**Kick-off memo: benchtop fermenter**

Our university and small biotech customers grow delicate cell and microbe cultures that a fast stirrer damages. We want a benchtop glass fermenter with a vibrating mixer, complete with heating, aeration, measurement and feeding. We expect to sell 200 a year. It is a premium instrument: sterility and easy cleaning come before price.

**Culture**
- Batches of 1.5 to 2.5 L, visible through the glass.
- Mixing speed adjustable up to at least 15 Hz, for runs of several weeks without contamination.
- Warm 2.5 L from 20 to 37 °C within an hour. The heater must switch off if the vessel is lifted away or runs dry.
- Up to 4 L/min of air from a laboratory line at 0.5 to 2 bar.
- If the exhaust blocks, vessel pressure must stay below 1.5 bar gauge.

**Connections**
- Standard pH and oxygen probes, 12 mm in diameter, reaching 160 mm below the rim of their opening.
- Standard GL laboratory threads on the side openings. With probes, exhaust, feed, inoculation, harvest and sampling connected, one opening stays free.
- Two liquids metered independently, each at up to 50 ml/min.
- Samples of 20 ml taken without opening the vessel.

**Handling**
- The vessel and everything that touches the culture are steam sterilised together at 121 °C.
- The mixer drive comes off, and the vessel opens, by hand.
- Spilled medium must not reach the electronics. Outside surfaces are wiped with ethanol.

**Space and supply**
- Base at most 250 mm wide and 500 mm deep, including rear connectors but not their plugs. Fittings, hoses and cables higher up may overhang.
- Height at most 800 mm, to stand under a shelf.
- Mains 100 to 240 V; rooms up to 35 °C.

---

### What the numbers ask for

Warming 2.5 L by 17 K takes 2.5 × 4186 × 17 = 178 kJ, or 49 W into the liquid for an hour. Much of a heater's output misses the liquid, so I plan for 150 W. For the mixer I allow 25 N of drag and back pressure. The worst pressure case is a blocked exhaust with the air still on.

### A vessel that is deep at 1.5 L and wide at the top

The probes and hoses need a ring of openings about 90 mm from the axis. A straight cylinder that wide inside would hold 1.5 L only 60 mm deep, while at this vessel's height the probe tips hang 126 mm above the floor. They would be dry, and a vessel low enough to wet them would cover only the lowest of the three mixing discs.

So the vessel is a cone on a narrow cylinder: 118 mm outside below, 182 mm at the shoulder. The cylinder holds 1.0 L and the cone 2.0 L. At 1.5 L the liquid is about 155 mm deep and covers the probe tips by some 30 mm.

The wall is 5 mm borosilicate up to the neck. At 0.5 bar, where the relief valve lifts, the plain hoop stress at the shoulder is 0.05 × 86 / 5 = 0.9 MPa. Bending in the curve adds to that; I estimate under 3 MPa in all, to be proved by a pressure test. That leaves out the roots of the necks, where the openings raise the stress; it has to be worked out before the test. The flat floor, taken as a clamped disc, sees up to 0.75 × 0.05 × 54² / 5² = 4.4 MPa. About 7 is usual, and a valve that lifts at 1 bar would allow 8.7. Eight necks are fused on, seven GL25 and one GL32. The large one takes four thin tubes through one stopper.

### Moving a shaft through a sterile wall

A rod sliding through a seal with a 6 mm stroke at 15 Hz rubs 12 × 15 = 180 mm/s, more than 15 km a day. Each stroke also carries a wetted band of rod in and out. A silicone membrane has no sliding face, so it wins.

Its rim is moulded 2.5 mm thick and clamped in a 2 mm gap between glass and head: a squeeze of one fifth. Its centre is caught between a 316L core and a screwed retainer. The PPSU head has a nose that backs the membrane under pressure.

Below hangs a 6 mm tube with three 64 mm silicone discs, which pass the 67 mm neck. Air comes down the same tube to a silicone sparger with 24 holes of 0.5 mm. Together they open 4.7 mm², so 4 L/min leaves at about 14 m/s. At the bottom of the stroke the sparger clears the glass by 6.9 mm.

### A fixed stroke and a hand coupling

An electromagnet would lose stroke as the broth thickens. A crank with 3 mm throw always gives 6 mm. The 0.13 N m motor pushes 0.13 / 0.003 = 43 N at mid-stroke, against the 25 N allowed.

The drive must come off by hand wherever the crank stops. The drive rod therefore ends in a spigot with a 30° ramp, and a cone-point thumb screw in the core presses on it and draws the two together. At 0.25 N m the screw pushes 250 / (0.2 × 4) = 310 N, and with friction the ramp turns that into about 120 N along the rod. Drag, weight and inertia pull at most about 36 N. A 60 mm union nut holds the drive box on the head.

The air line must come off by hand too: a tie on the base's outlet would have to be cut before the mixer could lift out. A screwed sleeve like those on the feed hoses holds it there. The sleeve leaves its thread after 8 mm and has 11 mm of room below the filter's tie. Mixer, air hose and filter then lift off together, also for the autoclave.

### Heat without a hot surface in the culture

An immersed heater takes an opening and has a hot skin in the broth. A hotplate touches only the vessel's 74 mm flat, and flame-worked glass touches even that unevenly. I use a glowing coil in a gilded brass reflector, shining at the bottom through an aluminium guard grid.

The coil is 1.32 m of 0.8 mm FeCrAl wire, 3.8 ohm, which gives 150 W at 24 V. In series with it are a switch that the vessel presses and an 80 °C cut-out on the grid plate, which stays open until the power is switched off.

Liquid that gets past the silicone seat drains through holes in reflector, insulator and bridge, then through slots in the floor. A bulkhead and a splash guard stand between it and the electronics.

### Pumps above the base, not beside it

Each pump is 108 mm wide and 105 mm deep. One beside the base would make it about 332 mm wide; one behind, about 515 mm deep. Both break the limit. The pumps therefore stand on shelves on two 12 mm rods at the rear.

Three rollers close 4 × 6 mm silicone tube, which runs half way round a circular track. The gap is 1.6 mm for two 1 mm walls, and as the rollers stand 120° apart, one always shuts the tube. A turn moves about 2.3 ml. A gutter under the rollers leads leakage from a split tube out at the back.

### Pressure relief and sampling

A silicone ball closes a 3 mm seat under a 0.35 N spring. At 0.05 MPa the air pushes 7.07 × 0.05 = 0.35 N, so it lifts at about 0.5 bar.

Samples go into a glass trap of 26 mm bore on an arm. Its 41 mm of straight bore below the vent holds about 22 ml. Vessel pressure fills it and screw clamps shut its hoses.

### Making 200 a year

- **Base, bridge and pump cases:** laser-cut and bent sheet, with no press tools. One bend radius and clinch nuts serve throughout.
- **Glass:** worked on a glass lathe and annealed, which asks for even walls and round corners.
- **Membrane, discs, stoppers, seat:** compression-moulded silicone, with parting lines kept off the sealing faces.
- **Head, nuts, core, posts, drive rod:** turned. The rear rods are sawn from bar and tapped; pump heads are milled acetal.
- **Screw caps:** injection-moulded PP with 1° draft and an unscrewing core. The 1,400 small caps a year carry their tool best.
- **Bought:** motors, 320 W supply, flow controller, probes, filters, display, bearings and fasteners.

### Order of assembly

The chassis is fitted out first: feet, power board, supply, flow controller, heater, bulkhead. Display, panel board, BNC socket and deck plate go into the cover, which then closes the base. Rods, seat, posts and holder ring follow.

The long bent tubes are swung into the vessel before the mixer, which is lowered in as a unit and closed by its large nut. Stoppers, caps and probes come next, then drive, bottle, pumps and hoses.

### Check against the brief

- **Batch 1.5 to 2.5 L:** met; 3 L reaches the shoulder.
- **15 Hz:** the motor is run to 1200 rpm, or 20 Hz. Speed under load and the life of membrane and pump tube over weeks are to be tested.
- **Warm-up in an hour:** to be tested; it needs a third of the heater's power to reach the liquid, plus what the glass, the air and the room take.
- **Heater off:** met for a lifted vessel; the dry trip is to be tested.
- **Air 4 L/min:** the controller covers 5 L/min; flow at 0.5 bar supply is to be tested.
- **Below 1.5 bar:** set to lift at 0.5 bar; relief flow is to be tested.
- **Probes, GL threads, free opening:** met, with two necks free.
- **Two liquids at 50 ml/min:** missed as delivered. Only one pump is plumbed; the second has its tube but needs its own bottle and connections. The flow is about 80 ml/min by calculation, to be tested.
- **20 ml sample:** capacity met, about 22 ml; filling by vessel pressure is to be tested, as the hose rises over 200 mm above a 1.5 L batch.
- **121 °C:** materials chosen for it; the life of the PP caps is to be tested.
- **Opening by hand:** met for the drive, the side openings and the main opening, where the mixer lifts out with its air hose and filter once the sleeve on the base is unscrewed. Changing the membrane needs spanners.
- **Spills and ethanol:** spills are to be tested; ethanol is missed, as what passes the seat can catch fire on the coil.
- **Base:** met, 224 mm over screw heads and 410 mm over the air inlet.
- **Height:** met, 685 mm at the pump lids.
- **Mains:** met by the supply's rating.
- **35 °C room:** to be tested; the pump motors sit in closed cases under acetal.
- **Cost:** not costed.

Two weak points remain. Above roughly 0.2 bar, pressure on the membrane can stall the mixer; only a blocked exhaust should cause that. This stays open: before release, the control must be made to stop the motor and warn the user when the drive's speed signal shows a stall. And the vessel's 74 mm flat is small for its height. With 2.5 L the centre of mass lies about 170 mm up, so on the flat alone it tips at atan(37 / 170) = 12°. A stand for the autoclave therefore goes in the box: a round 200 mm plate of 3 mm stainless steel, with four 80 mm posts welded on that stand round the vessel's lower cylinder. On it the vessel tips at atan(100 / 173) = 30°. The stand is a loose accessory, so the model leaves it out.

Two changes to the model are still to be worked out. The model that follows has neither, and both hold up its release:

1. Replace the coil by a silicone heating mat that stays under 200 °C, strapped round the back half of the vessel's lower cylinder; ethanol ignites near 360 °C. Work out warm-up and both trips anew.
2. Add a second feed bottle, a place for it, and hoses through its pump to the capped tube in the large neck. The free place on the cover lies where the second pump's shelf slides down, so the shelf's travel and the hoses' way have to be worked out with it.

design.py (build123d, millimetres) builds the pieces and their assembly, and ends with product, the parts list, where each made piece names the folder of its shop programs. Its other words: bodies: what moves as one, the first standing still; joins: how the copies of a body hold; joints: a tree, each at 0 in the pose drawn; stops: copies that meet at the end of a range; loops: pins that close a linkage; springs: their two ends; order: each copy with the way it comes from, and how far; show: about six seconds of the product at work; yearly: how many are made in a year; spec: the ratings, loads, sizes and flows of such a product; harnesses: wires and cables with their ends, holds and runs, cut to length; fills: oil, gas, sand, potting or vacuum in a vessel, not drawn. Part 1 of 4:

FILE: design.py
"""Benchtop glass fermenter with vibromixer, radiant heater, two dosing pumps and a sampling trap."""
from collections import Counter
from itertools import pairwise
from math import copysign, cos, radians, sin, sqrt, tan

from build123d import *


# Base; the vessel's axis is z
SHEET, BEND_R, BENCH_GAP = 1.5, 3, 15  # BEND_R is the outside radius
EDGE_BREAK = 0.3  # chassis and cover are too large to tumble, so their blanks are brushed
BASE_W, NOSE_Y, REAR_Y, LIP_H, LIP_SCREWS = 220, -154, 244.5, 17, (76, 122)  # the cover's lip laps over the rear wall
NOSE_Z, DECK_Z, UPPER_Z, STEP_Y, STEP_ANGLE = 28, 105, 133, 58, 60
BROW_Y, CHIN_Y = NOSE_Y + DECK_Z - NOSE_Z, NOSE_Y + NOSE_Z - BENCH_GAP
UPPER_Y = STEP_Y + (UPPER_Z - DECK_Z) / tan(radians(STEP_ANGLE))
FLOOR_Z, INNER_X = BENCH_GAP + SHEET, BASE_W / 2 - SHEET
COVER_SCREWS, BULKHEAD_SCREWS, BRIDGE_SCREWS = [(-6, 92), (231, 121)], [(-55, 82), (-55, 38)], [(10, 72)]
CHIN_AT, FEET = (0, CHIN_Y + 7), [(x, y) for x in (-82, 82) for y in (-102, 200)]
BULKHEAD_Y, BRIDGE_Z, LEAD_X = -67, 54, 75
SUPPLY, SUPPLY_AT, SUPPLY_HOLES = (130, 86, 43), (-10.5, 98), (115.6, 64.8)  # a cased 3 x 5 inch unit
SPACER, GUARD_Y, GUARD_Z, GUARD_LEFT, GUARD_HOLE = 8, 51, 98, -50, (27, 76)
SUPPLY_Z = FLOOR_Z + SPACER + SHEET
POWER_BOARD, POWER_AT, POWER_HOLES = (108, 80), (-31, 202), [(x, y) for x in (-38, 49) for y in (-35, 17)]
INLET_AT, FLOW_AT, FLOW_SCREWS, EARTHS, BOND_AT = (72, 70), (-55, 80), (14, 30), [(60, 175), (52, 192)], (200, 120)
STANDOFF, BOARD, SOCKET_PITCH, SOCKET_Z, JACKS, JACK_THREAD = 8, 1.6, 33, 31, [(-12.5, 0), (12.5, 0)], (2.85, 0.635)  # 4-40 UNC
SOCKET_LEGS = [(k * SOCKET_PITCH + x, POWER_BOARD[1] / 2 - 4.9) for k in (-1, 0, 1) for x, _ in JACKS]  # three D-sub 9 sockets
WASHER, LUG, LUG_Z = 0.5, 0.8, 5.2  # each earth lug lies on the first nut of its own stud, round which the paint is masked
DECK_PLATE, DECK_PLATE_T = (208, 126), 3
DECK_PLATE_Z = DECK_Z - SHEET - DECK_PLATE_T
GLAND_X, BNC_X, BNC_FLAT, OUTLET_AT, GROMMET_D = -79, 79, 4, (-82, 104), 16
# Front panel: x, and the distance up the slope
FOIL, FOIL_T, FOIL_S, KEY_D, KEY_H, KEY_TRAVEL = (215, 90), 0.3, 56, 7.5, 0.7, 0.25
WINDOW, PANE, DISPLAY_AT, DISPLAY_HOLES = (146, 27), (153, 34), (4, 74.5), (183, 47)
KEY_PITCH, KEY_FIELD, PAD_AT, ARROWS_AT, LAMP_AT = 10, (78, 28), (30, 29), (72, 29), (57, 39)
KEYS = [(PAD_AT[0] + (i - 1.5) * KEY_PITCH, PAD_AT[1] + j * KEY_PITCH) for j in (1, 0, -1) for i in range(4)]
KEYS += [(ARROWS_AT[0] + i * KEY_PITCH, ARROWS_AT[1] + j * KEY_PITCH) for i, j in ((-1, 0), (0, 1), (0, -1), (1, 0))]
PANEL_BOARD, PANEL_BOARD_S, PANEL_HOLES = (196, 37), 28, [(x, y) for x in (-93, 2, 93) for y in (-12.5, 12.5)]
# Heater
WELL_D, REFLECTOR_R, REFLECTOR_FLAT, FOCUS, REFLECTOR_T, INSULATOR, INSULATOR_T = 100, 48, 32, 8.25, 0.8, (64, 40), 6
GRID_D, GRID_BAR, GRID_PITCH, DRAIN_D = 90, 2, 11.5, 12
COIL_WIRE, COIL_R, COIL_PITCH, COIL_TURNS, COIL_LEG = 0.8, 10, 2, 20.5, 15  # 3.84 ohm: 150 W at 24 V, 4.6 W/cm2
COIL_L, COIL_Z, FORMER, NOTCH, PILLAR_D = COIL_TURNS * COIL_PITCH, 17.5, (53, 3, 22), (1, 1.55), 8
TERMINALS, PILLARS = [(-s * COIL_L / 2, s * COIL_R) for s in (1, -1)], [(s * FORMER[0] / 2, 0) for s in (1, -1)]
HEATER_SCREWS, CUTOUT_AT, CUTOUT_PITCH, SWITCH_X, SWITCH_THREAD = [(14, 11), (-14, -11)], (55, 31), 24, 55, (6, 0.75)
# Vessel and holder
GLASS, VESSEL_Z, RIM_Z, BODY_R, WAIST_Z, SHOULDER_R, SHOULDER_Z, NECK_R, NECK_Z = 3, 106, 432, 59, 222, 94, 350, 36.5, 382
VESSEL_WALL, KNUCKLE_R = 5, 18
HEEL_R, PORT_TURN, PORT_PITCH, SEAL_BAND, SEAL = 22, -3, 45, 5.5, 2.5  # SEAL: a 3 mm stopper flange, squeezed by a sixth
CENTRE_THREAD, GL25, GL32, GL45 = (78, 3), (25, 3.5), (32, 4), (45, 4)  # GL: round glass threads to DIN 168; the centre thread is rolled to full metric depth, for its turned nut
PROBE_PORT, PLAIN_PORT, LARGE_PORT = (89, 391, 16), (90.5, 393, 30), (89, 396, 30)  # the mouth's radius, height and lean
NECKS, NECK_L = {GL25: (11, 18), GL32: (14, 23)}, 24  # outside radius and bore of the threaded tubes
PORT_KINDS = [PROBE_PORT, LARGE_PORT, PLAIN_PORT, PLAIN_PORT, PROBE_PORT, PLAIN_PORT, PLAIN_PORT, PLAIN_PORT]
POST_X, POST_D, POST_Z, POST_THREAD, CONE_H, BOSS_H, LOCK_Z = 92, 10, 282, (10, 1), 31, 17, 12
RING_R, RING_WIRE, SLEEVE_ARC = 79, 5, 140
# Flutes: count, cutter diameter, depth
NUT_FLUTES, UNION_FLUTES, CAP_FLUTES, BOTTLE_FLUTES = (20, 8, 1.8), (6, 16, 2), (12, 5, 0.7), (36, 5, 0.4)
NUT_D, UNION_D, SIDE_CAP_D, LARGE_CAP_D, BOTTLE_CAP_D = 90, 60, 31, 40, 54
# Mixer
HEAD_Z, HEAD_H, UNION_THREAD, CORE_BORE = RIM_Z + 2, 49, (50, 2), 18
CORE_Z, CORE_H, AIR_Z, AIR_RISE, COUPLING_Z = 413, 59, 35, 20, 53
HEAD_TURN, COUPLING_TURN, AIR_SEAT, NIPPLE_IN, MEMBRANE_GAP = 150, -60, 7.8, 5.2, 1.2  # the 1.5 mm membrane is squeezed by a fifth
RETAINER_THREAD, BEAD_SEAT, BEAD_H, CORE_FLATS, RETAINER_FLATS = (8, 1), 14.5, 1.5, 16, 10
COLLAR_H = MEMBRANE_GAP + BEAD_H
SPIGOT_D, SPIGOT_L, SPIGOT_NECK, RAMP_Z, RAMP_ANGLE = 9, 13, 3.8, -5.9, 30
COUPLING_TIP, COUPLING_L = 2.19, 30  # tightened, the cone point has taken up the spigot's play and presses on the ramp
RAMP_END = RAMP_Z - (SPIGOT_D - 0.1 - SPIGOT_NECK) / 2 / tan(radians(RAMP_ANGLE))
CORE_D, LOCK_SPRING, LOCK_WIRE, LOCK_COILS, LOCK_FREE = CORE_BORE - 0.2, 5.6, 0.6, 10, 33  # 9 N under the coupling screw's head
LOCK_L = COUPLING_TIP + COUPLING_L - CORE_D / 2
SHAFT_D, SHAFT_L, SPARGER_Z, DISC_D, DISC_Z, DISC_PITCH, PORE = 6, 280, 121, 64, 148, 55, 0.5
RETAINER_Z, DISCS = CORE_Z - MEMBRANE_GAP, [DISC_Z + k * DISC_PITCH for k in range(3)]
SHAFT_Z, HUB_SEAT, HUB_BORE = RETAINER_Z - 3 - SHAFT_L, 5.2, 4.6
HUB_SEATS = [(3, SPARGER_Z + 18 - SHAFT_Z)] + [(z - 6 - SHAFT_Z, z + 6 - SHAFT_Z) for z in DISCS]
DRIVE, DRIVE_Z, DRIVE_Y, DRIVE_WALL, PLUG_AT = (50, 80, 86), 538, 12, 2, (-14, -9)
DRIVE_FLOOR, PLATE, UPRIGHTS, UPRIGHT_SCREW, NECK_HOLES = 8, 6, (15, -21), 10, (24, 13)
FRAME_W, FRAME_D, UPRIGHT_H = DRIVE[0] - 2 * DRIVE_WALL - 0.5, DRIVE[1] - 2 * DRIVE_WALL - 0.6, DRIVE[2] - DRIVE_FLOOR - PLATE
SLEEVE_SCREWS = [(-20, 4), (20, 4), (UPRIGHTS[1], 22)]
THROW, LINK_L, CRANK_Z, MOTOR_SCREW_R = 3, 34, 52, 11  # 6 mm stroke
WRIST_Z = DRIVE_Z + CRANK_Z - sqrt(LINK_L**2 - THROW**2)
ROD_D, ROD_PIN = 12, WRIST_Z - CORE_Z - CORE_H
# Cannulas: straight lengths with the bends between them, below and above the mouth; feed and spare end above 3 L of aerated broth
CANNULA_D, CANNULA_WALL, CANNULA_R, CANNULA_RING = 3, 0.4, 15, 5.5
CANNULAS = {"harvest": ((42, 22, 238), (105,)), "sample": ((44, 21, 200), (43, 28, 63)), "feed": ((40,), (24, 40, 30)),
            "spare": ((30,), (37, 12, 57)), "inoculation": ((55,), (26, 40, 30)), "dip": ((130,), (20, 24, 16)), "vent": ((25,), (22, 8, 20))}
TWISTS = {"sample": -40}  # of the dry bend; all fittings stay in front of the shelves, so the vessel lifts straight out
HOSE_D, HOSE_BORE, BARB_D, BARB_NECK, BARB_BORE, SOCKET_D, SOCKET_L, BARB_Z = 6, 4, 5.2, 4.5, 2.4, 4.6, 12, 32
BUSH_L = 7  # fills the connector's socket to 77%
# Relief valve: the spring presses the ball on its seat with 0.35 N, so it lifts at 0.5 bar
BALL_D, BALL_SEAT, SPRING_D, SPRING_WIRE, SPRING_COILS, SPRING_FREE, SPRING_L, SPRING_TOP = 6, 3, 5, 0.3, 7, 13.5, 9.9, 22.5
# Sampling trap and bottle
ARM_Z, ARM_T, ARM_W, ARM_L, ARM_TURN, ARM_SCREWS, SLIT_W, SLIT_L, TRAP_X, TRAP_D = 210, 10, 20, 112, 12, (12, 35), 3.5, 52, 82, 30
BOTTLE_AT, BOTTLE_D, BOTTLE_H, HOLDER_FLOOR = (50, 184), 70, 138, 8  # 250 ml laboratory bottle
CLAMP, CLAMP_SLOT, CLAMP_SCREW, CLAMP_SHUT = (14, 11, 18), (10, 5.8), 8, -1270  # the screw flattens the whole bore and squeezes both walls by a quarter
# Pumps
BARS, BAR_D, SHELF_Z, SHELF_T, BLOCK = [(32, 231), (-94, 231)], 12, 569, 4, (25, 40, 20)
BLOCK_Y, SHELF_SCREWS, PUMP_OFFSET, SHELF_DROP = -8, [(-2, -22), (7, -15)], (45, -60), -384  # shelf and pump slide down in front of their bar, as far as the air filter
PUMP_W, PUMP_D, CASE_H, PUMP_HEAD_H, PUMP_FRONT = 108, 105, 70, 35, -49.5
PUMP_FEET, PUMP_FOOT, FOOT_SEAT = [(-44, -38), (44, -38), (-28, 38), (28, 38)], (10, 5), (10.5, 2)
PUMP_X, CASE_SCREWS, HEAD_SCREWS = PUMP_W / 2 - SHEET, [(-25, 11), (25, 11)], [(-39, CASE_H + 6), (39, CASE_H + 6)]
PUMP_KEYS, PUMP_LAMP, DIGITS_AT, DIGITS = [(-43, 35), (-29, 35), (-43, 19), (16, 18), (26, 18), (36, 18)], (-31, 43), (27, 34.5), (30, 16)
PUMP_BOARD, PUMP_BOARD_Z, PUMP_HOLES, PUMP_GLAND = (98, 46), 29, [(x, y) for x in (-44, 44) for y in (-18.5, 18.5)], (-30, 30)
TRACK_R, TRACK_FLOOR, TUBE_Z, TUBE_SLOT, ROTOR_Z, ROTOR_T, ROTOR_LOCK, ROLLER_D = 32, 7, 21, 5.8, 8, 8, 10.5, 16
GEAR_SEAT, GUTTER_W, GUTTER_Z, LEAK_D, TIE_X, TIE_POCKET, TIE_FLOOR, TUBE_BEND = 5, 6, 3, 7, -36, 14, 12, 3.5 * HOSE_D
TUBE_R, ROLLER_R = TRACK_R - HOSE_D / 2, TRACK_R - 0.8 * (HOSE_D - HOSE_BORE) - ROLLER_D / 2  # closed to 0.8 of two walls
GEAR_PILOT, GEAR_LEAD_IN = 12.03, 13.5  # the reamed pilot centres the gearhead's 12 mm boss, and so the rollers, in the track
GEAR_OFF, GEAR_RING, GEAR_L, LID, LID_T, LID_R, LID_SEAT, TUBE_DROP = 7, 31, 54.5, 90, 5, 8, 1.5, -63
LID_RING, LID_RING_H, CATCH, CATCH_SEAT, CATCHES = (TRACK_R - 0.2, TRACK_R - 4), 7, (5, 3), 4.9, [(0, -39), (0, 39)]  # two pairs of magnets hold the lid

X, Y, Z = Vector(1, 0, 0), Vector(0, 1, 0), Vector(0, 0, 1)
CUT = Mode.SUBTRACT
PITCH = {3: 0.5, 4: 0.7, 5: 0.8, 6: 1, 8: 1.25}  # metric coarse threads


# Features

def aim(point, way):
    return Location(Plane(point, z_dir=way))


def outline(points, plane=Plane.XY):
    """A sketch through (u, v) points; a third number rounds that corner."""
    with BuildSketch(plane, mode=Mode.PRIVATE) as sketch:
        Polygon(*[p[:2] for p in points], align=None)
        for u, v, radius in (p for p in points if len(p) == 3):
            fillet(sketch.vertices().sort_by_distance((u, v))[0], radius)
    return sketch.sketch


def inset(points, wall):
    """The line that runs one wall to the left of a line of points."""
    ways = [(Vector(b[:2]) - Vector(a[:2])).normalized() for a, b in pairwise(points)]
    line = []
    for p, a, b in zip(points, ways[:1] + ways, ways + ways[-1:]):
        q = Vector(p[:2]) + Z.cross(a + b) * (wall / (1 + a.dot(b)))
        line.append((q.X, q.Y, *[r - copysign(wall, a.cross(b).Z) for r in p[2:]]))
    return line


def fold(points, plane, width):
    extrude(outline(points + inset(points, SHEET)[::-1], plane), width / 2, both=True)


def break_edges(sheet):
    """Chamfers a bent sheet's outline, vents and windows on both faces."""
    def skin(face):
        wide = face.area > SHEET * sum(edge.length for edge in face.edges()) / 2
        bent = face.geom_type == GeomType.CYLINDER and any(edge.length > 2 * SHEET for edge in face.edges().filter_by(GeomType.LINE))
        return wide or bent

    borders = Counter(edge for face in sheet.faces().filter_by(skin) for edge in face.edges())
    chamfer([edge for edge, count in borders.items() if count == 1 and not edge.is_closed], EDGE_BREAK)


def turn(*points, at=Location(), mode=Mode.ADD):
    revolve(at * outline(points, Plane.XZ), Axis(at), mode=mode)


def rod(d, start, end, mode=Mode.ADD):
    with Locations((0, 0, (start + end) / 2)):
        Cylinder(d / 2, abs(end - start), mode=mode)


def block(x, y, start, end, mode=Mode.ADD):
    with Locations((0, 0, (start + end) / 2)):
        Box(x, y, abs(end - start), mode=mode)


def holes(places, d, depth, sink=0):
    """Holes that enter against each place's z axis."""
    with Locations(*places):
        rod(d, 0.5, -depth, CUT)
        if sink:
            Cone(0, sink / 2, sink / 2, align=(Align.CENTER, Align.CENTER, Align.MAX), mode=CUT)


def blind_threads(places, d, depth):
    holes(places, d, depth)
    holes(places, d - PITCH[d], depth + 3 * PITCH[d])


def window(size, place, radius=1, depth=2 * SHEET):
    with BuildSketch(Plane(place), mode=Mode.PRIVATE) as sketch:
        RectangleRounded(*size, radius)
    extrude(sketch.sketch, depth, both=True, mode=CUT)


def hexagon(across, start, end, mode=Mode.ADD):
    with BuildSketch(Plane.XY.offset(start), mode=Mode.PRIVATE) as sketch:
        RegularPolygon(across / 2, 6, major_radius=False)
    extrude(sketch.sketch, end - start, mode=mode)


def flats(across, start, end, angle=0):
    with PolarLocations(across / 2 + 2, 2, angle):
        block(4, 2 * across, start, end, CUT)


def flutes(d, count, cutter, depth, draft=0):
    with PolarLocations((d + cutter) / 2 - depth, count, 180 / count):
        Cylinder(cutter / 2, 80, rotation=(0, -draft, 0), mode=CUT)


def pipe(path, d, bore=0):
    with BuildSketch(Plane(path @ 0, z_dir=path % 0), mode=Mode.PRIVATE) as section:
        Circle(d / 2)
        if bore:
            Circle(bore / 2, mode=CUT)
    sweep(section.sketch, path)


def barb(tip, way=1):
    """A hose nipple's outside, from its root to its tip."""
    return [(BARB_NECK / 2, tip - 9 * way), (BARB_NECK / 2, tip - 4 * way), (BARB_D / 2, tip - 4 * way), (2, tip)]


def olive(tip, way=1):
    """The same in glass, with no sharp step."""
    return [(BARB_NECK / 2, tip - 9 * way), (BARB_NECK / 2, tip - 4.5 * way), (BARB_D / 2, tip - 3 * way), (BARB_NECK / 2, tip)]


def glassware(outer, rooms, arms=()):
    """A body turned in the flame, with arms (place, outside, bore) fused on."""
    turn(*outer)
    for place, outside, _ in arms:
        turn((0, outside[0][1]), *outside, (0, outside[-1][1]), at=place)
    for place, outside, bore in arms:
        with Locations(place):
            rod(bore, outside[0][1], outside[-1][1], CUT)
    for room in rooms:
        turn(*room, mode=CUT)


def flat(points, z=0):
    return [Pos(x, y, z) for x, y in points]


def under(points, z=0):
    return [aim((x, y, z), -Z) for x, y in points]


def corners(size, centre=(0, 0)):
    return [(centre[0] + i * size[0] / 2, centre[1] + j * size[1] / 2) for i in (-1, 1) for j in (-1, 1)]


def sides(points, x):
    """Places on the right side, then on the left, facing outward."""
    return [aim((s * x, y, z), s * X) for s in (1, -1) for y, z in points]


def lift(z):
    return Pos(0, 0, z)


FLIP = Rot(180, 0, 0)
BEHIND = lift(-SHEET) * FLIP
PANEL = Pos(0, NOSE_Y, NOSE_Z) * Rot(45, 0, 0)
STEP = Pos(0, (STEP_Y + UPPER_Y) / 2, (DECK_Z + UPPER_Z) / 2) * Rot(STEP_ANGLE, 0, 0)
INLET, FLOW = (Pos(x, REAR_Y, z) * Rot(-90, 0, 180) for x, z in (INLET_AT, FLOW_AT))
FLOW_HOLES = [FLOW * Pos(0, y) for y in FLOW_SCREWS]
COVER_NUTS, CHIN_SCREW = sides(COVER_SCREWS, INNER_X) + under([CHIN_AT], FLOOR_Z), under([CHIN_AT], BENCH_GAP)
BOND = sides([BOND_AT], INNER_X)[0]
LIP_HOLES = [aim((s * LIP_SCREWS[0], REAR_Y, LIP_SCREWS[1]), Y) for s in (-1, 1)]
REAR_SOCKETS = [Pos(POWER_AT[0] + k * SOCKET_PITCH, REAR_Y - SHEET, SOCKET_Z) * Rot(-90, 0, 180) for k in (-1, 0, 1)]
JACK_SCREWS = [p * q for p in REAR_SOCKETS for q in flat(JACKS, SHEET)]
CUTOUT_STUDS = [(CUTOUT_AT[0], CUTOUT_AT[1] + s * CUTOUT_PITCH / 2) for s in (-1, 1)]
GUARD_GROMMET, BNC = aim((GUARD_HOLE[0], GUARD_Y, GUARD_HOLE[1]), -Y), STEP * Pos(BNC_X, 0)
PORTS = [Rot(0, 0, PORT_TURN + k * PORT_PITCH) * Pos(r, 0, z) * Rot(0, lean, 0) for k, (r, z, lean) in enumerate(PORT_KINDS)]
AIR_PORT = lift(AIR_Z) * Rot(0, 90 - AIR_RISE, 0)
COUPLING = Rot(0, 0, COUPLING_TURN) * aim((0, 0, COUPLING_Z), X)
NECK_SCREWS = flat(corners(NECK_HOLES))
MOTOR_SCREWS = list(PolarLocations(MOTOR_SCREW_R, 3, 90))
FRAME_SCREWS = [(s * UPRIGHT_SCREW, y) for y in UPRIGHTS for s in (-1, 1)]
GEAR_THREADS = [Pos(0, -GEAR_OFF) * p for p in PolarLocations(GEAR_RING / 2, 6, 30)]
GEAR_SCREWS = GEAR_THREADS[::2]
PUMP_PANEL = Pos(0, PUMP_FRONT) * Rot(90, 0, 0)
PUMP_POSTS = [PUMP_PANEL * Pos(x, y + PUMP_BOARD_Z) for x, y in PUMP_HOLES]
PUMP_EXIT = aim((PUMP_GLAND[0], PUMP_D / 2, PUMP_GLAND[1]), Y)
PANEL_POSTS = [PANEL * p for p in flat(corners(DISPLAY_HOLES, DISPLAY_AT) + [(x, y + PANEL_BOARD_S) for x, y in PANEL_HOLES])]
POWER_POSTS = [Pos(*POWER_AT) * p for p in under(POWER_HOLES, BENCH_GAP)]


# Base

def make_chassis(brushed=True):
    half, end = BASE_W / 2, REAR_Y - BEND_R
    with BuildPart() as chassis:
        fold([(-half, UPPER_Z), (-half, BENCH_GAP, BEND_R), (half, BENCH_GAP, BEND_R), (half, UPPER_Z)], Plane.XZ, 2 * REAR_Y)
        side = [(CHIN_Y + 1, BENCH_GAP), (end - 2, BENCH_GAP), (end - 2, BENCH_GAP + 5), (REAR_Y, BENCH_GAP + 5), (REAR_Y, UPPER_Z, 2), (UPPER_Y, UPPER_Z, BEND_R),
                (STEP_Y, DECK_Z, SHEET), (BROW_Y, DECK_Z, BEND_R), (NOSE_Y, NOSE_Z, BEND_R), (CHIN_Y - 4, BENCH_GAP + 4), (CHIN_Y + 1, BENCH_GAP + 4)]
        extrude(outline(side, Plane.YZ), half, both=True, mode=Mode.INTERSECT)
        fold([(end - 5, BENCH_GAP), (REAR_Y, BENCH_GAP, BEND_R), (REAR_Y, BENCH_GAP + 6)], Plane.YZ, BASE_W - 10)
        with Locations((0, REAR_Y - SHEET / 2)):  # rear wall
            block(2 * INNER_X - 0.8, SHEET, BENCH_GAP + 5, UPPER_Z - BEND_R)
        holes(sides(COVER_SCREWS + BULKHEAD_SCREWS + BRIDGE_SCREWS, half) + FLOW_HOLES + CHIN_SCREW, 4.5, SHEET)
        holes(flat(FEET, FLOOR_Z) + LIP_HOLES, 5.4, SHEET)
        holes(flat(BARS, FLOOR_Z), 6.6, SHEET)
        holes(flat(corners(SUPPLY_HOLES, SUPPLY_AT), FLOOR_Z), 3.4, SHEET)
        holes(flat(EARTHS, FLOOR_Z), 4, SHEET)
        holes(POWER_POSTS, 4.2, SHEET)
        holes([FLOW], 10, SHEET)
        window((27.5, 47.5), INLET)
        holes(JACK_SCREWS, 3.2, SHEET)
        for socket in REAR_SOCKETS:  # D-sub, shell E
            window((19.6, 11.4), socket, 3)
        for k in range(-4, 5):  # vents; those in the floor also drain the heater well
            window((4, GRID_D), Pos(12 * k, 0, FLOOR_Z), 1.5)
            window((4, 14), Pos(20 + 10 * k, REAR_Y, UPPER_Z - LIP_H - 8) * Rot(90, 0, 0), 1.5)
        if brushed:
            break_edges(chassis)
    return chassis.part


def make_cover(brushed=True):
    with BuildPart() as cover:
        fold([(REAR_Y + SHEET, UPPER_Z - LIP_H), (REAR_Y + SHEET, UPPER_Z, BEND_R), (UPPER_Y, UPPER_Z, BEND_R), (STEP_Y, DECK_Z, BEND_R - SHEET), (BROW_Y, DECK_Z, BEND_R),
              (NOSE_Y, NOSE_Z, BEND_R), (CHIN_Y - SHEET, FLOOR_Z, BEND_R), (CHIN_Y + 14, FLOOR_Z)], Plane.YZ, 2 * INNER_X)
        for y, z, width in ((COVER_SCREWS[0][0], DECK_Z, 50), (REAR_Y - 30, UPPER_Z, 50)):  # tabs
            for s in (-1, 1):
                window((10, width + 4), Pos(s * INNER_X, y, z))
            fold([(INNER_X, z - 21), (INNER_X, z, BEND_R), (-INNER_X, z, BEND_R), (-INNER_X, z - 21)], Plane.XZ.offset(-y), width)
        for s in (-1, 1):
            window((8, 28), Pos(s * INNER_X, CHIN_Y - SHEET, FLOOR_Z) * Rot(-45, 0, 0) * Pos(0, 11), 0.5, 15)
        holes(COVER_NUTS, 5.4, SHEET)
        holes([BOND], 4, SHEET)
        holes([lift(DECK_Z)], WELL_D, SHEET)
        holes(flat([(POST_X, 0), (-POST_X, 0), (SWITCH_X, 0)], DECK_Z), 6.6, SHEET)
        holes([p * lift(SHEET) for p in LIP_HOLES], 4.5, SHEET)
        holes(flat(BARS, UPPER_Z), GROMMET_D, SHEET)
        holes([STEP * Pos(GLAND_X, 0)], 12.3, SHEET)
        holes(flat([OUTLET_AT], UPPER_Z), 8.3, SHEET)
        with BuildSketch(Plane(BNC)):  # BNC D-hole, 9.7 x 8.85
            Circle(4.85)
            with Locations((0, BNC_FLAT + 1)):
                Rectangle(10, 2, mode=CUT)
        extrude(amount=-SHEET, mode=CUT)
        holes(PANEL_POSTS, 4.2, SHEET)
        window(KEY_FIELD, PANEL * Pos((KEYS[0][0] + KEYS[-1][0]) / 2, PAD_AT[1]), 3)  # the foil flexes freely over the keys
        window((PANE[0] + 0.8, PANE[1] + 0.8), PANEL * Pos(*DISPLAY_AT))
        if brushed:
            break_edges(cover)
    return cover.part


def make_deck_plate(switch_hole=SWITCH_THREAD[0]):  # carries the posts; its grid guards the coil and leads the heat of a dry vessel to the cut-out
    with BuildPart() as plate:
        with BuildSketch():
            RectangleRounded(*DECK_PLATE, 20)
            Circle(GRID_D / 2, mode=CUT)
            with GridLocations(0, GRID_PITCH, 1, 7):
                Rectangle(WELL_D, GRID_BAR)
        extrude(amount=DECK_PLATE_T)
        holes(flat([(POST_X, 0), (-POST_X, 0)], DECK_PLATE_T), 6.6, DECK_PLATE_T)
        holes(flat(CUTOUT_STUDS, DECK_PLATE_T), 3, DECK_PLATE_T)
        holes([Pos(SWITCH_X, 0, DECK_PLATE_T)], switch_hole, DECK_PLATE_T)
    return plate.part


def make_splash_guard():  # carries the supply above the floor and walls it off from the heater well
    low = SUPPLY_Z - SHEET
    with BuildPart() as guard:
        fold([(GUARD_Y, GUARD_Z), (GUARD_Y, low, BEND_R), (SUPPLY_AT[1] + SUPPLY[1] / 2, low)], Plane.YZ.offset(SUPPLY_AT[0]), SUPPLY[0] + 16)
        with Locations((GUARD_LEFT - 25, GUARD_Y)):  # way for the leads
            block(50, 10, low, GUARD_Z, CUT)
        holes(flat(corners(SUPPLY_HOLES, SUPPLY_AT), SUPPLY_Z), 3.4, SHEET)
        holes([GUARD_GROMMET], GROMMET_D, SHEET)
    return guard.part


def make_display_pane():  # stuck behind the foil, it keeps spills out
    with BuildPart() as pane:
        with BuildSketch():
            RectangleRounded(*PANE, 1)
        extrude(amount=SHEET)
    return pane.part


def key_domes(z, mode):
    with Locations(*flat(KEYS, z + KEY_H / 2)):
        Cone(KEY_D / 2, KEY_D / 2 - 1, KEY_H, mode=mode)


def make_keypad_foil():
    with BuildPart() as foil:
        with Locations((0, FOIL_S)):
            block(*FOIL, 0, FOIL_T)
        key_domes(FOIL_T, Mode.ADD)
        key_domes(0, CUT)
        window(WINDOW, Pos(*DISPLAY_AT))
        holes(flat([LAMP_AT], FOIL_T), 3.4, FOIL_T)
    return foil.part


def make_bulkhead():  # shields the electronics from the heater
    with BuildPart() as wall:
        fold([(-INNER_X, BULKHEAD_Y + 21), (-INNER_X, BULKHEAD_Y, BEND_R), (INNER_X, BULKHEAD_Y, BEND_R), (INNER_X, BULKHEAD_Y + 21)], Plane.XY.offset(60), 84)
        holes(sides(BULKHEAD_SCREWS, INNER_X), 5.4, SHEET)
        for x in (-LEAD_X, LEAD_X):
            window((40, 134), Pos(x, BULKHEAD_Y, DECK_Z) * Rot(90, 0, 0), 8)
    return wall.part


def make_heater_bridge():
    low = BRIDGE_Z - SHEET
    with BuildPart() as bridge:
        fold([(-INNER_X, 80), (-INNER_X, low, BEND_R), (INNER_X, low, BEND_R), (INNER_X, 80)], Plane.XZ, 44)
        holes(sides(BRIDGE_SCREWS, INNER_X), 5.4, SHEET)
        holes(flat([*TERMINALS, (0, 0)], BRIDGE_Z), 14, SHEET)
        holes(flat(HEATER_SCREWS, BRIDGE_Z), 4.2, SHEET)
    return bridge.part


def parabola(offset=0):
    """The reflector's curve from its flat to its rim, as three control points."""
    a, b = REFLECTOR_FLAT, REFLECTOR_R
    return [(a + 0.6 * offset, -offset), ((a + b) / 2 + 0.85 * offset, a * (b - a) / (4 * FOCUS) - 0.6 * offset), (b + 0.95 * offset, (b * b - a * a) / (4 * FOCUS) - 0.33 * offset)]


def make_reflector():
    inside, outside = parabola(), parabola(REFLECTOR_T)
    with BuildPart() as reflector:
        with BuildSketch(Plane.XZ) as section:
            with BuildLine():
                Bezier(*inside)
                Bezier(*outside)
                Line(inside[-1], outside[-1])
                Polyline(inside[0], (0, 0), (0, -REFLECTOR_T), outside[0])
            make_face()
            for corner, radius in ((inside[0], BEND_R), (outside[0], BEND_R + REFLECTOR_T)):
                fillet(section.vertices().sort_by_distance(corner)[0], radius)
        revolve()
        holes(flat(TERMINALS), 10, REFLECTOR_T)
        holes(flat(PILLARS), PILLAR_D + 1, REFLECTOR_T)
        holes([Pos()], DRAIN_D - 2, REFLECTOR_T)
        holes(flat(HEATER_SCREWS), 3.4, REFLECTOR_T)
    return reflector.part


def make_insulator():
    rest = INSULATOR_T + COIL_Z - FORMER[2] / 2
    with BuildPart() as insulator:
        with BuildSketch():
            RectangleRounded(*INSULATOR, 8)
        extrude(amount=INSULATOR_T)
        chamfer(insulator.edges().filter_by(Plane.XY), 0.5)
        with Locations(*PILLARS):
            rod(PILLAR_D, 0, rest + 8)
        block(FORMER[0] + 1, FORMER[1] + 0.3, rest, rest + 8, CUT)
        Hole(DRAIN_D / 2)
        holes(flat(TERMINALS, INSULATOR_T), 4.5, INSULATOR_T)
        holes(flat(HEATER_SCREWS, INSULATOR_T), 3.6, INSULATOR_T)
    return insulator.part


def make_coil_former():  # its notches hold each turn above and below
    with BuildPart() as former:
        Box(*FORMER)
        for s in (1, -1):
            with Locations((0, 0, s * FORMER[2] / 2)), GridLocations(COIL_PITCH, 0, int(FORMER[0] / COIL_PITCH + s / 2), 1):
                Box(NOTCH[0], FORMER[1], 2 * NOTCH[1], mode=CUT)
    return former.part


def make_heater_terminal():
    with BuildPart() as terminal:
        turn((0, -16), (1.5, -16), (2, -15.5), (2, 0), (3.5, 0), (3.5, 2), (1.5, 2), (1.5, 7), (0, 7))
        holes([lift(7)], COIL_WIRE, 5)
    return terminal.part


def make_heating_coil():
    with BuildPart() as coil:
        with BuildLine(mode=Mode.PRIVATE):
            turns = Helix(COIL_PITCH, COIL_L, COIL_R)
        pipe(Pos(-COIL_L / 2, 0) * Location(Plane.YZ) * turns, COIL_WIRE)
        with Locations(*TERMINALS):
            rod(COIL_WIRE + 0.02, 0.2, -COIL_LEG)
    return coil.part


def make_air_outlet():  # its top is a connector's, so that a screwed sleeve holds the air line
    with BuildPart() as outlet:
        turn(*barb(-19, -1)[::-1], (3.3, -10), (4, -9.3), (4, 0), (6.5, 0), (6.5, 3), (3.3, 3), (3.3, 5), (4, 5), (4, 10.3), (3.3, 11), (2.6, 11), (1.9, 20), (1.25, 20), (1.25, -19))
    return outlet.part


def make_board(size, mounts):
    with BuildPart() as board:
        block(*size, 0, BOARD)
        holes(flat(mounts, BOARD), 3.2, BOARD)
    return board.part


# Vessel holder

def make_seat_ring():
    with BuildPart() as seat:
        turn((46, -SHEET), (WELL_D / 2 - 0.1, -SHEET), (WELL_D / 2 - 0.1, 0), (62, 0), (62, 9, 4), (59.5, 16), (46, 16))
        holes([Pos(SWITCH_X, 0, 16)], SWITCH_THREAD[0], 16)
        turn(*VESSEL_LINE[:2], (BODY_R, 60), (0, 60), at=lift(VESSEL_Z - DECK_Z), mode=CUT)
    return seat.part


def make_foot_base():
    with BuildPart() as base:
        turn((0, 0), (16, 0), (16, 4.5), (15.5, 5), (9.95, 5), (9.95, LOCK_Z - 2.5), (8.5, LOCK_Z - 2.5), (8.5, LOCK_Z + 2.5), (9.95, LOCK_Z + 2.5),
             (9.95, BOSS_H - 0.8), (9.15, BOSS_H), (0, BOSS_H))
        holes([lift(BOSS_H)], 6, BOSS_H)
    return base.part


CONE_LOCK = aim((16.5, 0, LOCK_Z), X)


def make_foot_cone():
    with BuildPart() as cone:
        turn((10, 7), (16, 7), (16.5, 7.5), (16.5, 16), (9, CONE_H), (POST_D / 2, CONE_H), (POST_D / 2, BOSS_H), (10, BOSS_H))
        holes([CONE_LOCK], 4, 8)
    return cone.part


POST_L = POST_Z - DECK_Z - CONE_H


def make_post():  # its thread sets the ring's height to the vessel, and is then locked
    with BuildPart() as post:
        turn((0, -12), (4.2, -12), (POST_D / 2, -11.2), (POST_D / 2, POST_L), (0, POST_L))
        blind_threads([lift(POST_L)], 4, 9)
    return post.part


def make_holder_ear():
    with BuildPart() as ear:
        extrude(outline([(66, -26), (POST_X + 12, -10, 8), (POST_X + 12, 10, 8), (66, 26)]), SHEET)
        holes([lift(SHEET)], 2 * RING_R - 4, SHEET)
        holes([Pos(POST_X, 0, SHEET)], 4.5, SHEET)
    return ear.part


def make_holder_ring():
    with BuildPart() as ring:
        Torus(RING_R, RING_WIRE / 2)
    return ring.part


def make_ring_sleeve():
    with BuildPart() as sleeve:
        pipe(Edge.make_circle(RING_R, start_angle=90 - SLEEVE_ARC / 2, end_angle=90 + SLEEVE_ARC / 2), 8, RING_WIRE)
    return sleeve.part


# Glassware

def threaded(r, thread, start, end):
    """A tube's outside where it carries a glass thread."""
    rise = thread[0] / 2 - r
    return [(r, start - rise), (r + rise, start), (r + rise, end), (r, end + rise)]


def closed(line):
    return [*line, (0, line[-1][1])]


VESSEL_LINE = [(0, 0), (BODY_R, 0, HEEL_R), (BODY_R, WAIST_Z - VESSEL_Z, 40), (SHOULDER_R, SHOULDER_Z - VESSEL_Z, KNUCKLE_R), (NECK_R, NECK_Z - VESSEL_Z, 8), (NECK_R, RIM_Z - VESSEL_Z)]
VESSEL_ROOM = inset(VESSEL_LINE, VESSEL_WALL)[:4] + [(NECK_R - GLASS, NECK_Z - VESSEL_Z - 4, 11), (NECK_R - GLASS, RIM_Z - VESSEL_Z)]
CENTRE_SPAN, NECK_SPAN = (RIM_Z - VESSEL_Z - 20, RIM_Z - VESSEL_Z - 9.5), (-14, -3)
VESSEL = (closed(VESSEL_LINE[:-1] + threaded(NECK_R, CENTRE_THREAD, *CENTRE_SPAN) + VESSEL_LINE[-1:]), [closed(VESSEL_ROOM)],
          [(lift(-VESSEL_Z) * port, [(r, -48), (r, -NECK_L)], bore) for port, kind in zip(PORTS, PORT_KINDS) for r, bore in [NECKS[GL32 if kind == LARGE_PORT else GL25]]])
SIDE_NECK, LARGE_NECK = ((closed([(0, -NECK_L), (r, -NECK_L), *threaded(r, thread, *NECK_SPAN), (r, 0)]), [closed([(0, -NECK_L), (bore / 2, -NECK_L), (bore / 2, 0)])])
                         for thread, (r, bore) in NECKS.items())
BOTTLE_LINE = [(0, 0), (BOTTLE_D / 2, 0, 8), (BOTTLE_D / 2, 86, 25), (20.5, 110, 6), (20.5, BOTTLE_H)]
BOTTLE_SPAN = (BOTTLE_H - 17, BOTTLE_H - 3)
BOTTLE = (closed(BOTTLE_LINE[:-1] + threaded(20.5, GL45, *BOTTLE_SPAN) + BOTTLE_LINE[-1:]), [closed(inset(BOTTLE_LINE, GLASS)[:3] + [(15, 112, 9), (15, BOTTLE_H)])])
TRAP_TOP, TRAP_END, TRAP_VENT, VENT_L = 68, -58, Rot(0, 0, 17) * lift(17) * Rot(0, 67, 0), 40
TRAP = ([(0, TRAP_END), *olive(TRAP_END, -1)[::-1], (3.5, -45), (3.5, -36, 4), (TRAP_D / 2, -24, 10), (TRAP_D / 2, 32, 6), (3.5, 39, 3), (3.5, 55), *olive(TRAP_TOP), (0, TRAP_TOP)],
        [[(0, TRAP_END), (BARB_BORE / 2, TRAP_END), (BARB_BORE / 2, -48), (2, -45), (2, -35, 5), (13, -23.2, 8), (13, 30.9, 4), (3.5, 36.6, 1.5), (3.5, 17), (2, 17), (2, 55),
          (BARB_BORE / 2, 58), (BARB_BORE / 2, TRAP_TOP), (0, TRAP_TOP)]],
        [(TRAP_VENT, [(3, 12), (3, 28), *olive(VENT_L)], BARB_BORE)])
CONDENSER_H, CONDENSER_STEM = 105, 28
CONDENSER = ([(0, -10), (10, -10, 9), (10, 12, 3), (15, 18, 4), (15, 84, 6), (3.5, 91, 2), (3.5, 94), *olive(CONDENSER_H), (0, CONDENSER_H)],
             [[(0, -8), (8, -8, 7), (8, 10, 3), (5, 15, 3), (5, 83, 3), (BARB_BORE / 2, 90, 3), (BARB_BORE / 2, CONDENSER_H), (0, CONDENSER_H)], [(6.5, 50), (6.5, 17, 1.5), (13, 19.5, 2), (13, 82.5, 3), (6.5, 86, 1.5), (6.5, 50)]],
             [(Rot(0, 180 + PLAIN_PORT[2], 0), [(6, 5), (6, CONDENSER_STEM + 19), (6.6, CONDENSER_STEM + 20.5), (6, CONDENSER_STEM + 26)], 8)]  # its bead catches under the stopper
             + [(aim((0, 0, z), X), [(3, 12), (3, 18), *olive(29)], BARB_BORE) for z in (25, 75)])  # water jacket and nipples for the laboratory's hoses


def make_glass(shape):
    with BuildPart() as glass:
        glassware(*shape)
    return glass.part


# Ports

def open_cap(d, thread, low, ceiling, top, hole, draft=0, corner=()):
    """An open-topped screw cap; z = 0 is the mouth that it closes."""
    r = lambda z: d / 2 - z * tan(radians(draft))
    turn((thread[0] / 2, low), (r(low), low), (r(top - 1), top - 1), (r(top) - 1, top), (hole / 2, top), (hole / 2, ceiling), (thread[0] / 2, ceiling, *corner))


def make_cap(d, thread, low, top, hole, grip):
    with BuildPart() as cap:
        open_cap(d, thread, low, SEAL, SEAL + top, hole, draft=1, corner=(1,))
        flutes(d, *grip, draft=1)
    return cap.part


CAPS = {"side": (SIDE_CAP_D, GL25, -15.5, 2.5, 17, CAP_FLUTES), "large": (LARGE_CAP_D, GL32, -17, 3, 22, CAP_FLUTES), "bottle": (BOTTLE_CAP_D, GL45, -20, 3, 32, BOTTLE_FLUTES)}


def make_stopper(flange, bore, hole=0, count=1, relief=0):  # drawn as moulded: a guiding nose, and a short sealing band larger than its seat
    r = bore / 2
    with BuildPart() as stopper:
        turn((0, -18), (r - 1, -18), (r + 0.03, -16), (r + 0.03, -SEAL_BAND - 1), (r + 0.3, -SEAL_BAND), (r + 0.3, -0.25),
             (flange / 2, -0.25), (flange / 2, SEAL + 0.25), (0, SEAL + 0.25))
        if hole:
            with PolarLocations(CANNULA_RING * (count > 1), count):
                Hole(hole / 2)
        if relief:  # a probe slides in easily, and is held when the cap wedges this collar onto it
            turn((hole / 2, SEAL), (9.1, SEAL), (8.6, 2 * SEAL), (hole / 2, 2 * SEAL))
            rod(relief, -18, -SEAL_BAND, CUT)
    return stopper.part


STOPPERS = {"blind": (22, 18), "probe": (22, 18, 11.6, 1, 12.2), "cannula": (22, 18, 2.5), "four_way": (28, 23, 2.5, 4), "bottle": (40, 30, 2.5, 2)}


def cannula_path(kind):
    """From the wet end to the dry end; both ends bend toward +x, unless the dry one is twisted."""
    edges = []
    for way, twist, (straight, *bend) in zip((-1, 1), (0, TWISTS.get(kind, 0)), CANNULAS[kind]):
        with BuildLine(Plane.XZ.rotated((0, 0, twist)), mode=Mode.PRIVATE) as path:
            Line((0, 0), (0, way * straight))
            if bend:
                a = radians(bend[0])
                end = (CANNULA_R * (1 - cos(a)), way * (straight + CANNULA_R * sin(a)))
                TangentArc((0, way * straight), end, tangent=(0, way))
                Line(end, (end[0] + bend[1] * sin(a), end[1] + way * bend[1] * cos(a)))
        edges += path.edges()
    return Wire.combine(edges)[0]


def cannula_end(kind, top=True):
    """The place of a cannula's end, facing up."""
    path = cannula_path(kind)
    t = int(((path @ 1).Z > 0) == top)
    return aim(path @ t, (path % t) * copysign(1, (path % t).Z))


def make_cannula(kind):
    with BuildPart() as cannula:
        pipe(cannula_path(kind), CANNULA_D, CANNULA_D - 2 * CANNULA_WALL)
    return cannula.part


def connector(*top):
    """Its socket squeezes a silicone bush onto the cannula by a fifth."""
    turn((0, 0), (3.1, 0), (5, 5), (5, 23.5), (4.5, 24), (3.3, 24), (3.3, 26), (4, 26), (4, 31.3), (3.3, BARB_Z), *top)
    rod(2.2, 0, top[-1][1], CUT)
    holes([FLIP], SOCKET_D, SOCKET_L, sink=SOCKET_D + 0.8)


def make_connector_body():
    with BuildPart() as body:
        connector((2.6, BARB_Z), (1.9, BARB_Z + 9), (0, BARB_Z + 9))
    return body.part


def make_relief_body():
    with BuildPart() as body:
        connector((0, BARB_Z))
        holes([lift(BARB_Z)], BALL_SEAT, 3)
    return body.part


SLEEVE = [(3.1, 10.7), (3.5, 10.5), (3.5, 9), (4, 9), (4, 0), (5, 0), (5.5, 0.5), (5.5, 23.5), (5, 24)]


def make_connector_sleeve():  # squeezes the hose on the body's cone
    with BuildPart() as sleeve:
        turn(*SLEEVE, (3.1, 24))
    return sleeve.part


def make_relief_sleeve():  # screwed home on its shoulder, it sets the spring; the gap round the ball is wider than the seat
    with BuildPart() as sleeve:
        turn(*SLEEVE[2:], (1.5, 24), (1.5, SPRING_TOP), (2.7, SPRING_TOP), (2.7, SPRING_TOP - 2), (3.5, SPRING_TOP - 2))
    return sleeve.part


def make_relief_spring():
    return make_tube(SPRING_D, SPRING_D - 2 * SPRING_WIRE, SPRING_L)


BLIND_CAP, CANNULA_CAP = (HOSE_D, HOSE_BORE, 8), (4.4, 2.4, 6)  # outside, bore, depth


def make_blind_cap(d, bore, depth):  # shuts a line that is not in use
    with BuildPart() as cap:
        turn((bore / 2, -depth), (d / 2, -depth), (d / 2, 1.5, 1), (0, 1.5), (0, 0), (bore / 2, 0))
    return cap.part


def make_end_cap():
    with BuildPart() as cap:
        turn((2, 0), (4.5, 0), (4.5, 9), (3, 11), (2.5, 19, 2), (0, 19), (0, 10), (1.4, 10))
    return cap.part


def make_luer_hub():  # female Luer cone, ISO 80369-7
    with BuildPart() as hub:
        turn((1.55, 0), (2.5, 0), (3.3, 3), (3.3, 14), (2.145, 14), (1.905, 6), (1.55, 6))
    return hub.part


# Mixer head

def make_membrane():  # 40 Shore A; its inner bead is caught in the core; z = 0 is the glass rim
    r, low = NECK_R - GLASS, CORE_Z - RIM_Z
    with BuildPart() as membrane:
        turn((5.4, low - 1.35), (10, low - 1.35), (r, -14, 3), (r, -0.25), (NECK_R, -0.25), (NECK_R, 2.25), (r - 1.5, 2.25), (r - 1.5, -12.85, 1.5), (9.8, low + 0.15),
             (7.1, low + 0.15), (7.1, low + BEAD_H + 0.15), (5.4, low + BEAD_H + 0.15))
    return membrane.part


HEAD_SLOTS = [(0, 20, 22, 9), (COUPLING_TURN, CORE_Z + COUPLING_Z - HEAD_Z, 16, 7)]  # direction, height, length, width


def make_head():  # its nose backs the membrane under pressure
    r = UNION_THREAD[0] / 2
    with BuildPart() as head:
        turn((CORE_BORE / 2, -15), (12, -15), (29, -13), (31.8, -10.5), (31.8, 0), (NECK_R, 0), (NECK_R, 6), (22, 6), (22, HEAD_H - 8), (r, HEAD_H - 8), (r, HEAD_H - 1.3), (r - 1.3, HEAD_H),
             (15, HEAD_H), (15, HEAD_H - 3), (CORE_BORE / 2, HEAD_H - 3))
        for way, z, length, width in HEAD_SLOTS:
            with BuildSketch(Plane(Rot(0, 0, way) * lift(z) * Location(Plane.YZ))):
                SlotOverall(length, width, rotation=90)
            extrude(amount=r, mode=CUT)
    return head.part


def make_large_nut():
    with BuildPart() as nut:
        open_cap(NUT_D, CENTRE_THREAD, -19, 8, 12.5, 56)
        chamfer(nut.edges().group_by(Axis.Z)[0].sort_by(SortBy.RADIUS)[-1], 2)
        flutes(NUT_D, *NUT_FLUTES)
    return nut.part


def make_union_nut():
    with BuildPart() as nut:
        open_cap(UNION_D, UNION_THREAD, -8, 3, 6, 39.5)
        flutes(UNION_D, *UNION_FLUTES)
    return nut.part


def make_core():
    with BuildPart() as core:
        rod(CORE_D, 0, CORE_H)
        chamfer(core.edges().filter_by(GeomType.CIRCLE), 0.5)
        flats(CORE_FLATS, CORE_H - 10, CORE_H, COUPLING_TURN + 90)
        holes([FLIP], BEAD_SEAT, BEAD_H)
        holes([FLIP], RETAINER_THREAD[0], 14)
        holes([FLIP], 7, 15.6)
        holes([FLIP], 4, AIR_Z + 3)
        holes([lift(CORE_H)], SPIGOT_D, SPIGOT_L + 1)
        holes([AIR_PORT * lift(10)], 5, 8)
        holes([AIR_PORT * lift(10)], 4.2, 10)
        holes([AIR_PORT * lift(12)], 8, 12 - AIR_SEAT)
        holes([COUPLING * lift(9)], 4, 9)
    return core.part

def make_retainer():  # tightened to 5 N m, its collar seats on the core and limits the membrane's squeeze
    r = RETAINER_THREAD[0] / 2
    with BuildPart() as retainer:
        turn((2, 13.2), (r - 0.7, 13.2), (r, 12.5), (r, COLLAR_H + 2), (r - 0.7, COLLAR_H + 2), (r - 0.7, COLLAR_H), (5, COLLAR_H), (5, 0),
             (8.5, 0), (9, -0.5), (9, -3), (6, -3), (6, -9), (3.05, -9), (3.05, -3), (2, -3))
        flats(RETAINER_FLATS, -9, -3)
    return retainer.part


def make_tube(d, bore, length):
    with BuildPart() as tube:
        rod(d, 0, length)
        Hole(bore / 2)
    return tube.part


def make_coupling_spring():  # keeps the coupling screw from turning
    return make_tube(LOCK_SPRING, LOCK_SPRING - 2 * LOCK_WIRE, LOCK_L)


def make_shaft():
    with BuildPart() as shaft:
        rod(SHAFT_D, 0, SHAFT_L)
        for seat in HUB_SEATS:  # the silicone hubs snap into these
            rod(SHAFT_D, *seat, CUT)
            rod(HUB_SEAT, *seat)
        Hole(SHAFT_D / 2 - 1)
    return shaft.part


def make_disc():
    with BuildPart() as disc:
        turn((HUB_BORE / 2, -6), (5, -6), (7, -1.5, 2), (DISC_D / 2, -0.5), (DISC_D / 2, 0.5), (7, 1.5, 2), (5, 6), (HUB_BORE / 2, 6))
    return disc.part


PORES = [p * aim((0, 0, z), X) for z, start in ((3.5, 0), (6, 15)) for p in PolarLocations(4.5, 12, start)]


def make_sparger(pierced=True):
    with BuildPart() as sparger:
        turn((0, 0), (4.5, 0, 1.5), (4.5, 7), (10, 9, 2), (10, 15, 2), (5, 18), (HUB_BORE / 2, 18), (HUB_BORE / 2, 2), (0, 2))
        if pierced:
            holes(PORES, PORE, 3)
    return sparger.part


def make_air_nipple():  # its shoulder squeezes a PTFE ring on the core
    with BuildPart() as nipple:
        turn((1.25, 0), (2, 0), (2.5, 0.5), (2.5, NIPPLE_IN + 1), (3.9, NIPPLE_IN + 1), (3.9, 25), (BARB_NECK / 2, 25), *barb(35)[1:], (1.25, 35))
        flats(7, 21, 25)
    return nipple.part


# Drive

NECK_H = DRIVE_Z - HEAD_Z - HEAD_H


def make_drive_neck():
    with BuildPart() as neck:
        turn((8, -2.5), (14.4, -2.5), (14.95, -2), (14.95, 0), (23.5, 0), (23.5, 3), (19.5, 3), (19.5, NECK_H), (8, NECK_H))
        blind_threads([lift(NECK_H) * p for p in NECK_SCREWS], 4, 10)
    return neck.part


def frame_plate(thickness):
    with BuildSketch(mode=Mode.PRIVATE) as sketch, Locations((0, DRIVE_Y)):
        RectangleRounded(FRAME_W, FRAME_D, 2)
    extrude(sketch.sketch, thickness)


def make_drive_floor():
    with BuildPart() as floor:
        frame_plate(DRIVE_FLOOR)
        Hole(9)
        holes([lift(DRIVE_FLOOR) * p for p in NECK_SCREWS], 4.5, DRIVE_FLOOR)
        holes(under(FRAME_SCREWS), 3.4, DRIVE_FLOOR, sink=6.8)
        blind_threads(sides(SLEEVE_SCREWS[:2], FRAME_W / 2), 3, 8)
    return floor.part


def make_drive_lid():
    with BuildPart() as lid:
        frame_plate(PLATE)
        holes(flat(FRAME_SCREWS, PLATE), 3.4, PLATE, sink=6.8)
        holes(flat([PLUG_AT], PLATE), 12, PLATE)
    return lid.part


UPRIGHT_ENDS = [aim((x, y, 0), way) for x in (-UPRIGHT_SCREW, UPRIGHT_SCREW) for y, way in ((0, -Y), (UPRIGHT_H, Y))]
UPRIGHT_EDGES = sides([(SLEEVE_SCREWS[2][1] - DRIVE_FLOOR, 0)], FRAME_W / 2)
UPRIGHT_FACE, LEAD_HOLE = Pos(0, CRANK_Z - DRIVE_FLOOR, PLATE / 2), (-17, 65)
ANVIL_WAY = Pos(0, WRIST_Z - DRIVE_Z - DRIVE_FLOOR, PLATE / 2)  # through it an anvil backs the drive rod while the wrist pin is pressed in


def make_drive_upright():
    with BuildPart() as upright:
        with Locations((0, UPRIGHT_H / 2)):
            Box(FRAME_W, UPRIGHT_H, PLATE)
        holes([UPRIGHT_FACE, ANVIL_WAY], 10, PLATE)
        holes(flat([LEAD_HOLE], PLATE / 2), 7, PLATE)
        holes([UPRIGHT_FACE * p for p in MOTOR_SCREWS], 3.4, PLATE, sink=6.8)
        blind_threads(UPRIGHT_ENDS + UPRIGHT_EDGES, 3, 9.5)
    return upright.part


def make_drive_sleeve():
    with BuildPart() as sleeve:
        with BuildSketch(), Locations((0, DRIVE_Y)):
            RectangleRounded(*DRIVE[:2], 1)
            Rectangle(DRIVE[0] - 2 * DRIVE_WALL, DRIVE[1] - 2 * DRIVE_WALL, mode=CUT)
        extrude(amount=DRIVE[2])
        holes(sides(SLEEVE_SCREWS, DRIVE[0] / 2), 3.4, DRIVE_WALL)
    return sleeve.part


ECCENTRIC_LOCK = aim((10, 0, -7), X)
JOURNAL, BIG_END = 15.005, 24.02  # ground to k5; the outer ring slips in and is bonded, so the bearing keeps its clearance


def make_eccentric(journal=JOURNAL):
    with BuildPart() as eccentric:
        turn((0, -10.5), (10, -10.5), (10, -3.5), (8.5, -3.5), (8.5, -2.5), (journal / 2, -2.5), (journal / 2, 2.5), (7, 3), (0, 3))
        holes([Pos(-THROW, 0, 3)], 6, 14)
        holes([ECCENTRIC_LOCK], 4, 12)
    return eccentric.part


def make_connecting_rod():
    with BuildPart() as link:
        with BuildSketch() as sketch:
            Circle(16)
            Polygon((0, -9), (LINK_L, -4.5), (LINK_L, 4.5), (0, 9), align=None)
            with Locations((LINK_L, 0)):
                Circle(7)
            fillet(sketch.vertices().filter_by_position(Axis.X, 1, LINK_L), 5)
        extrude(amount=2.5, both=True)
        Hole(BIG_END / 2)
        with Locations((LINK_L, 0)):
            Hole(4)
    return link.part
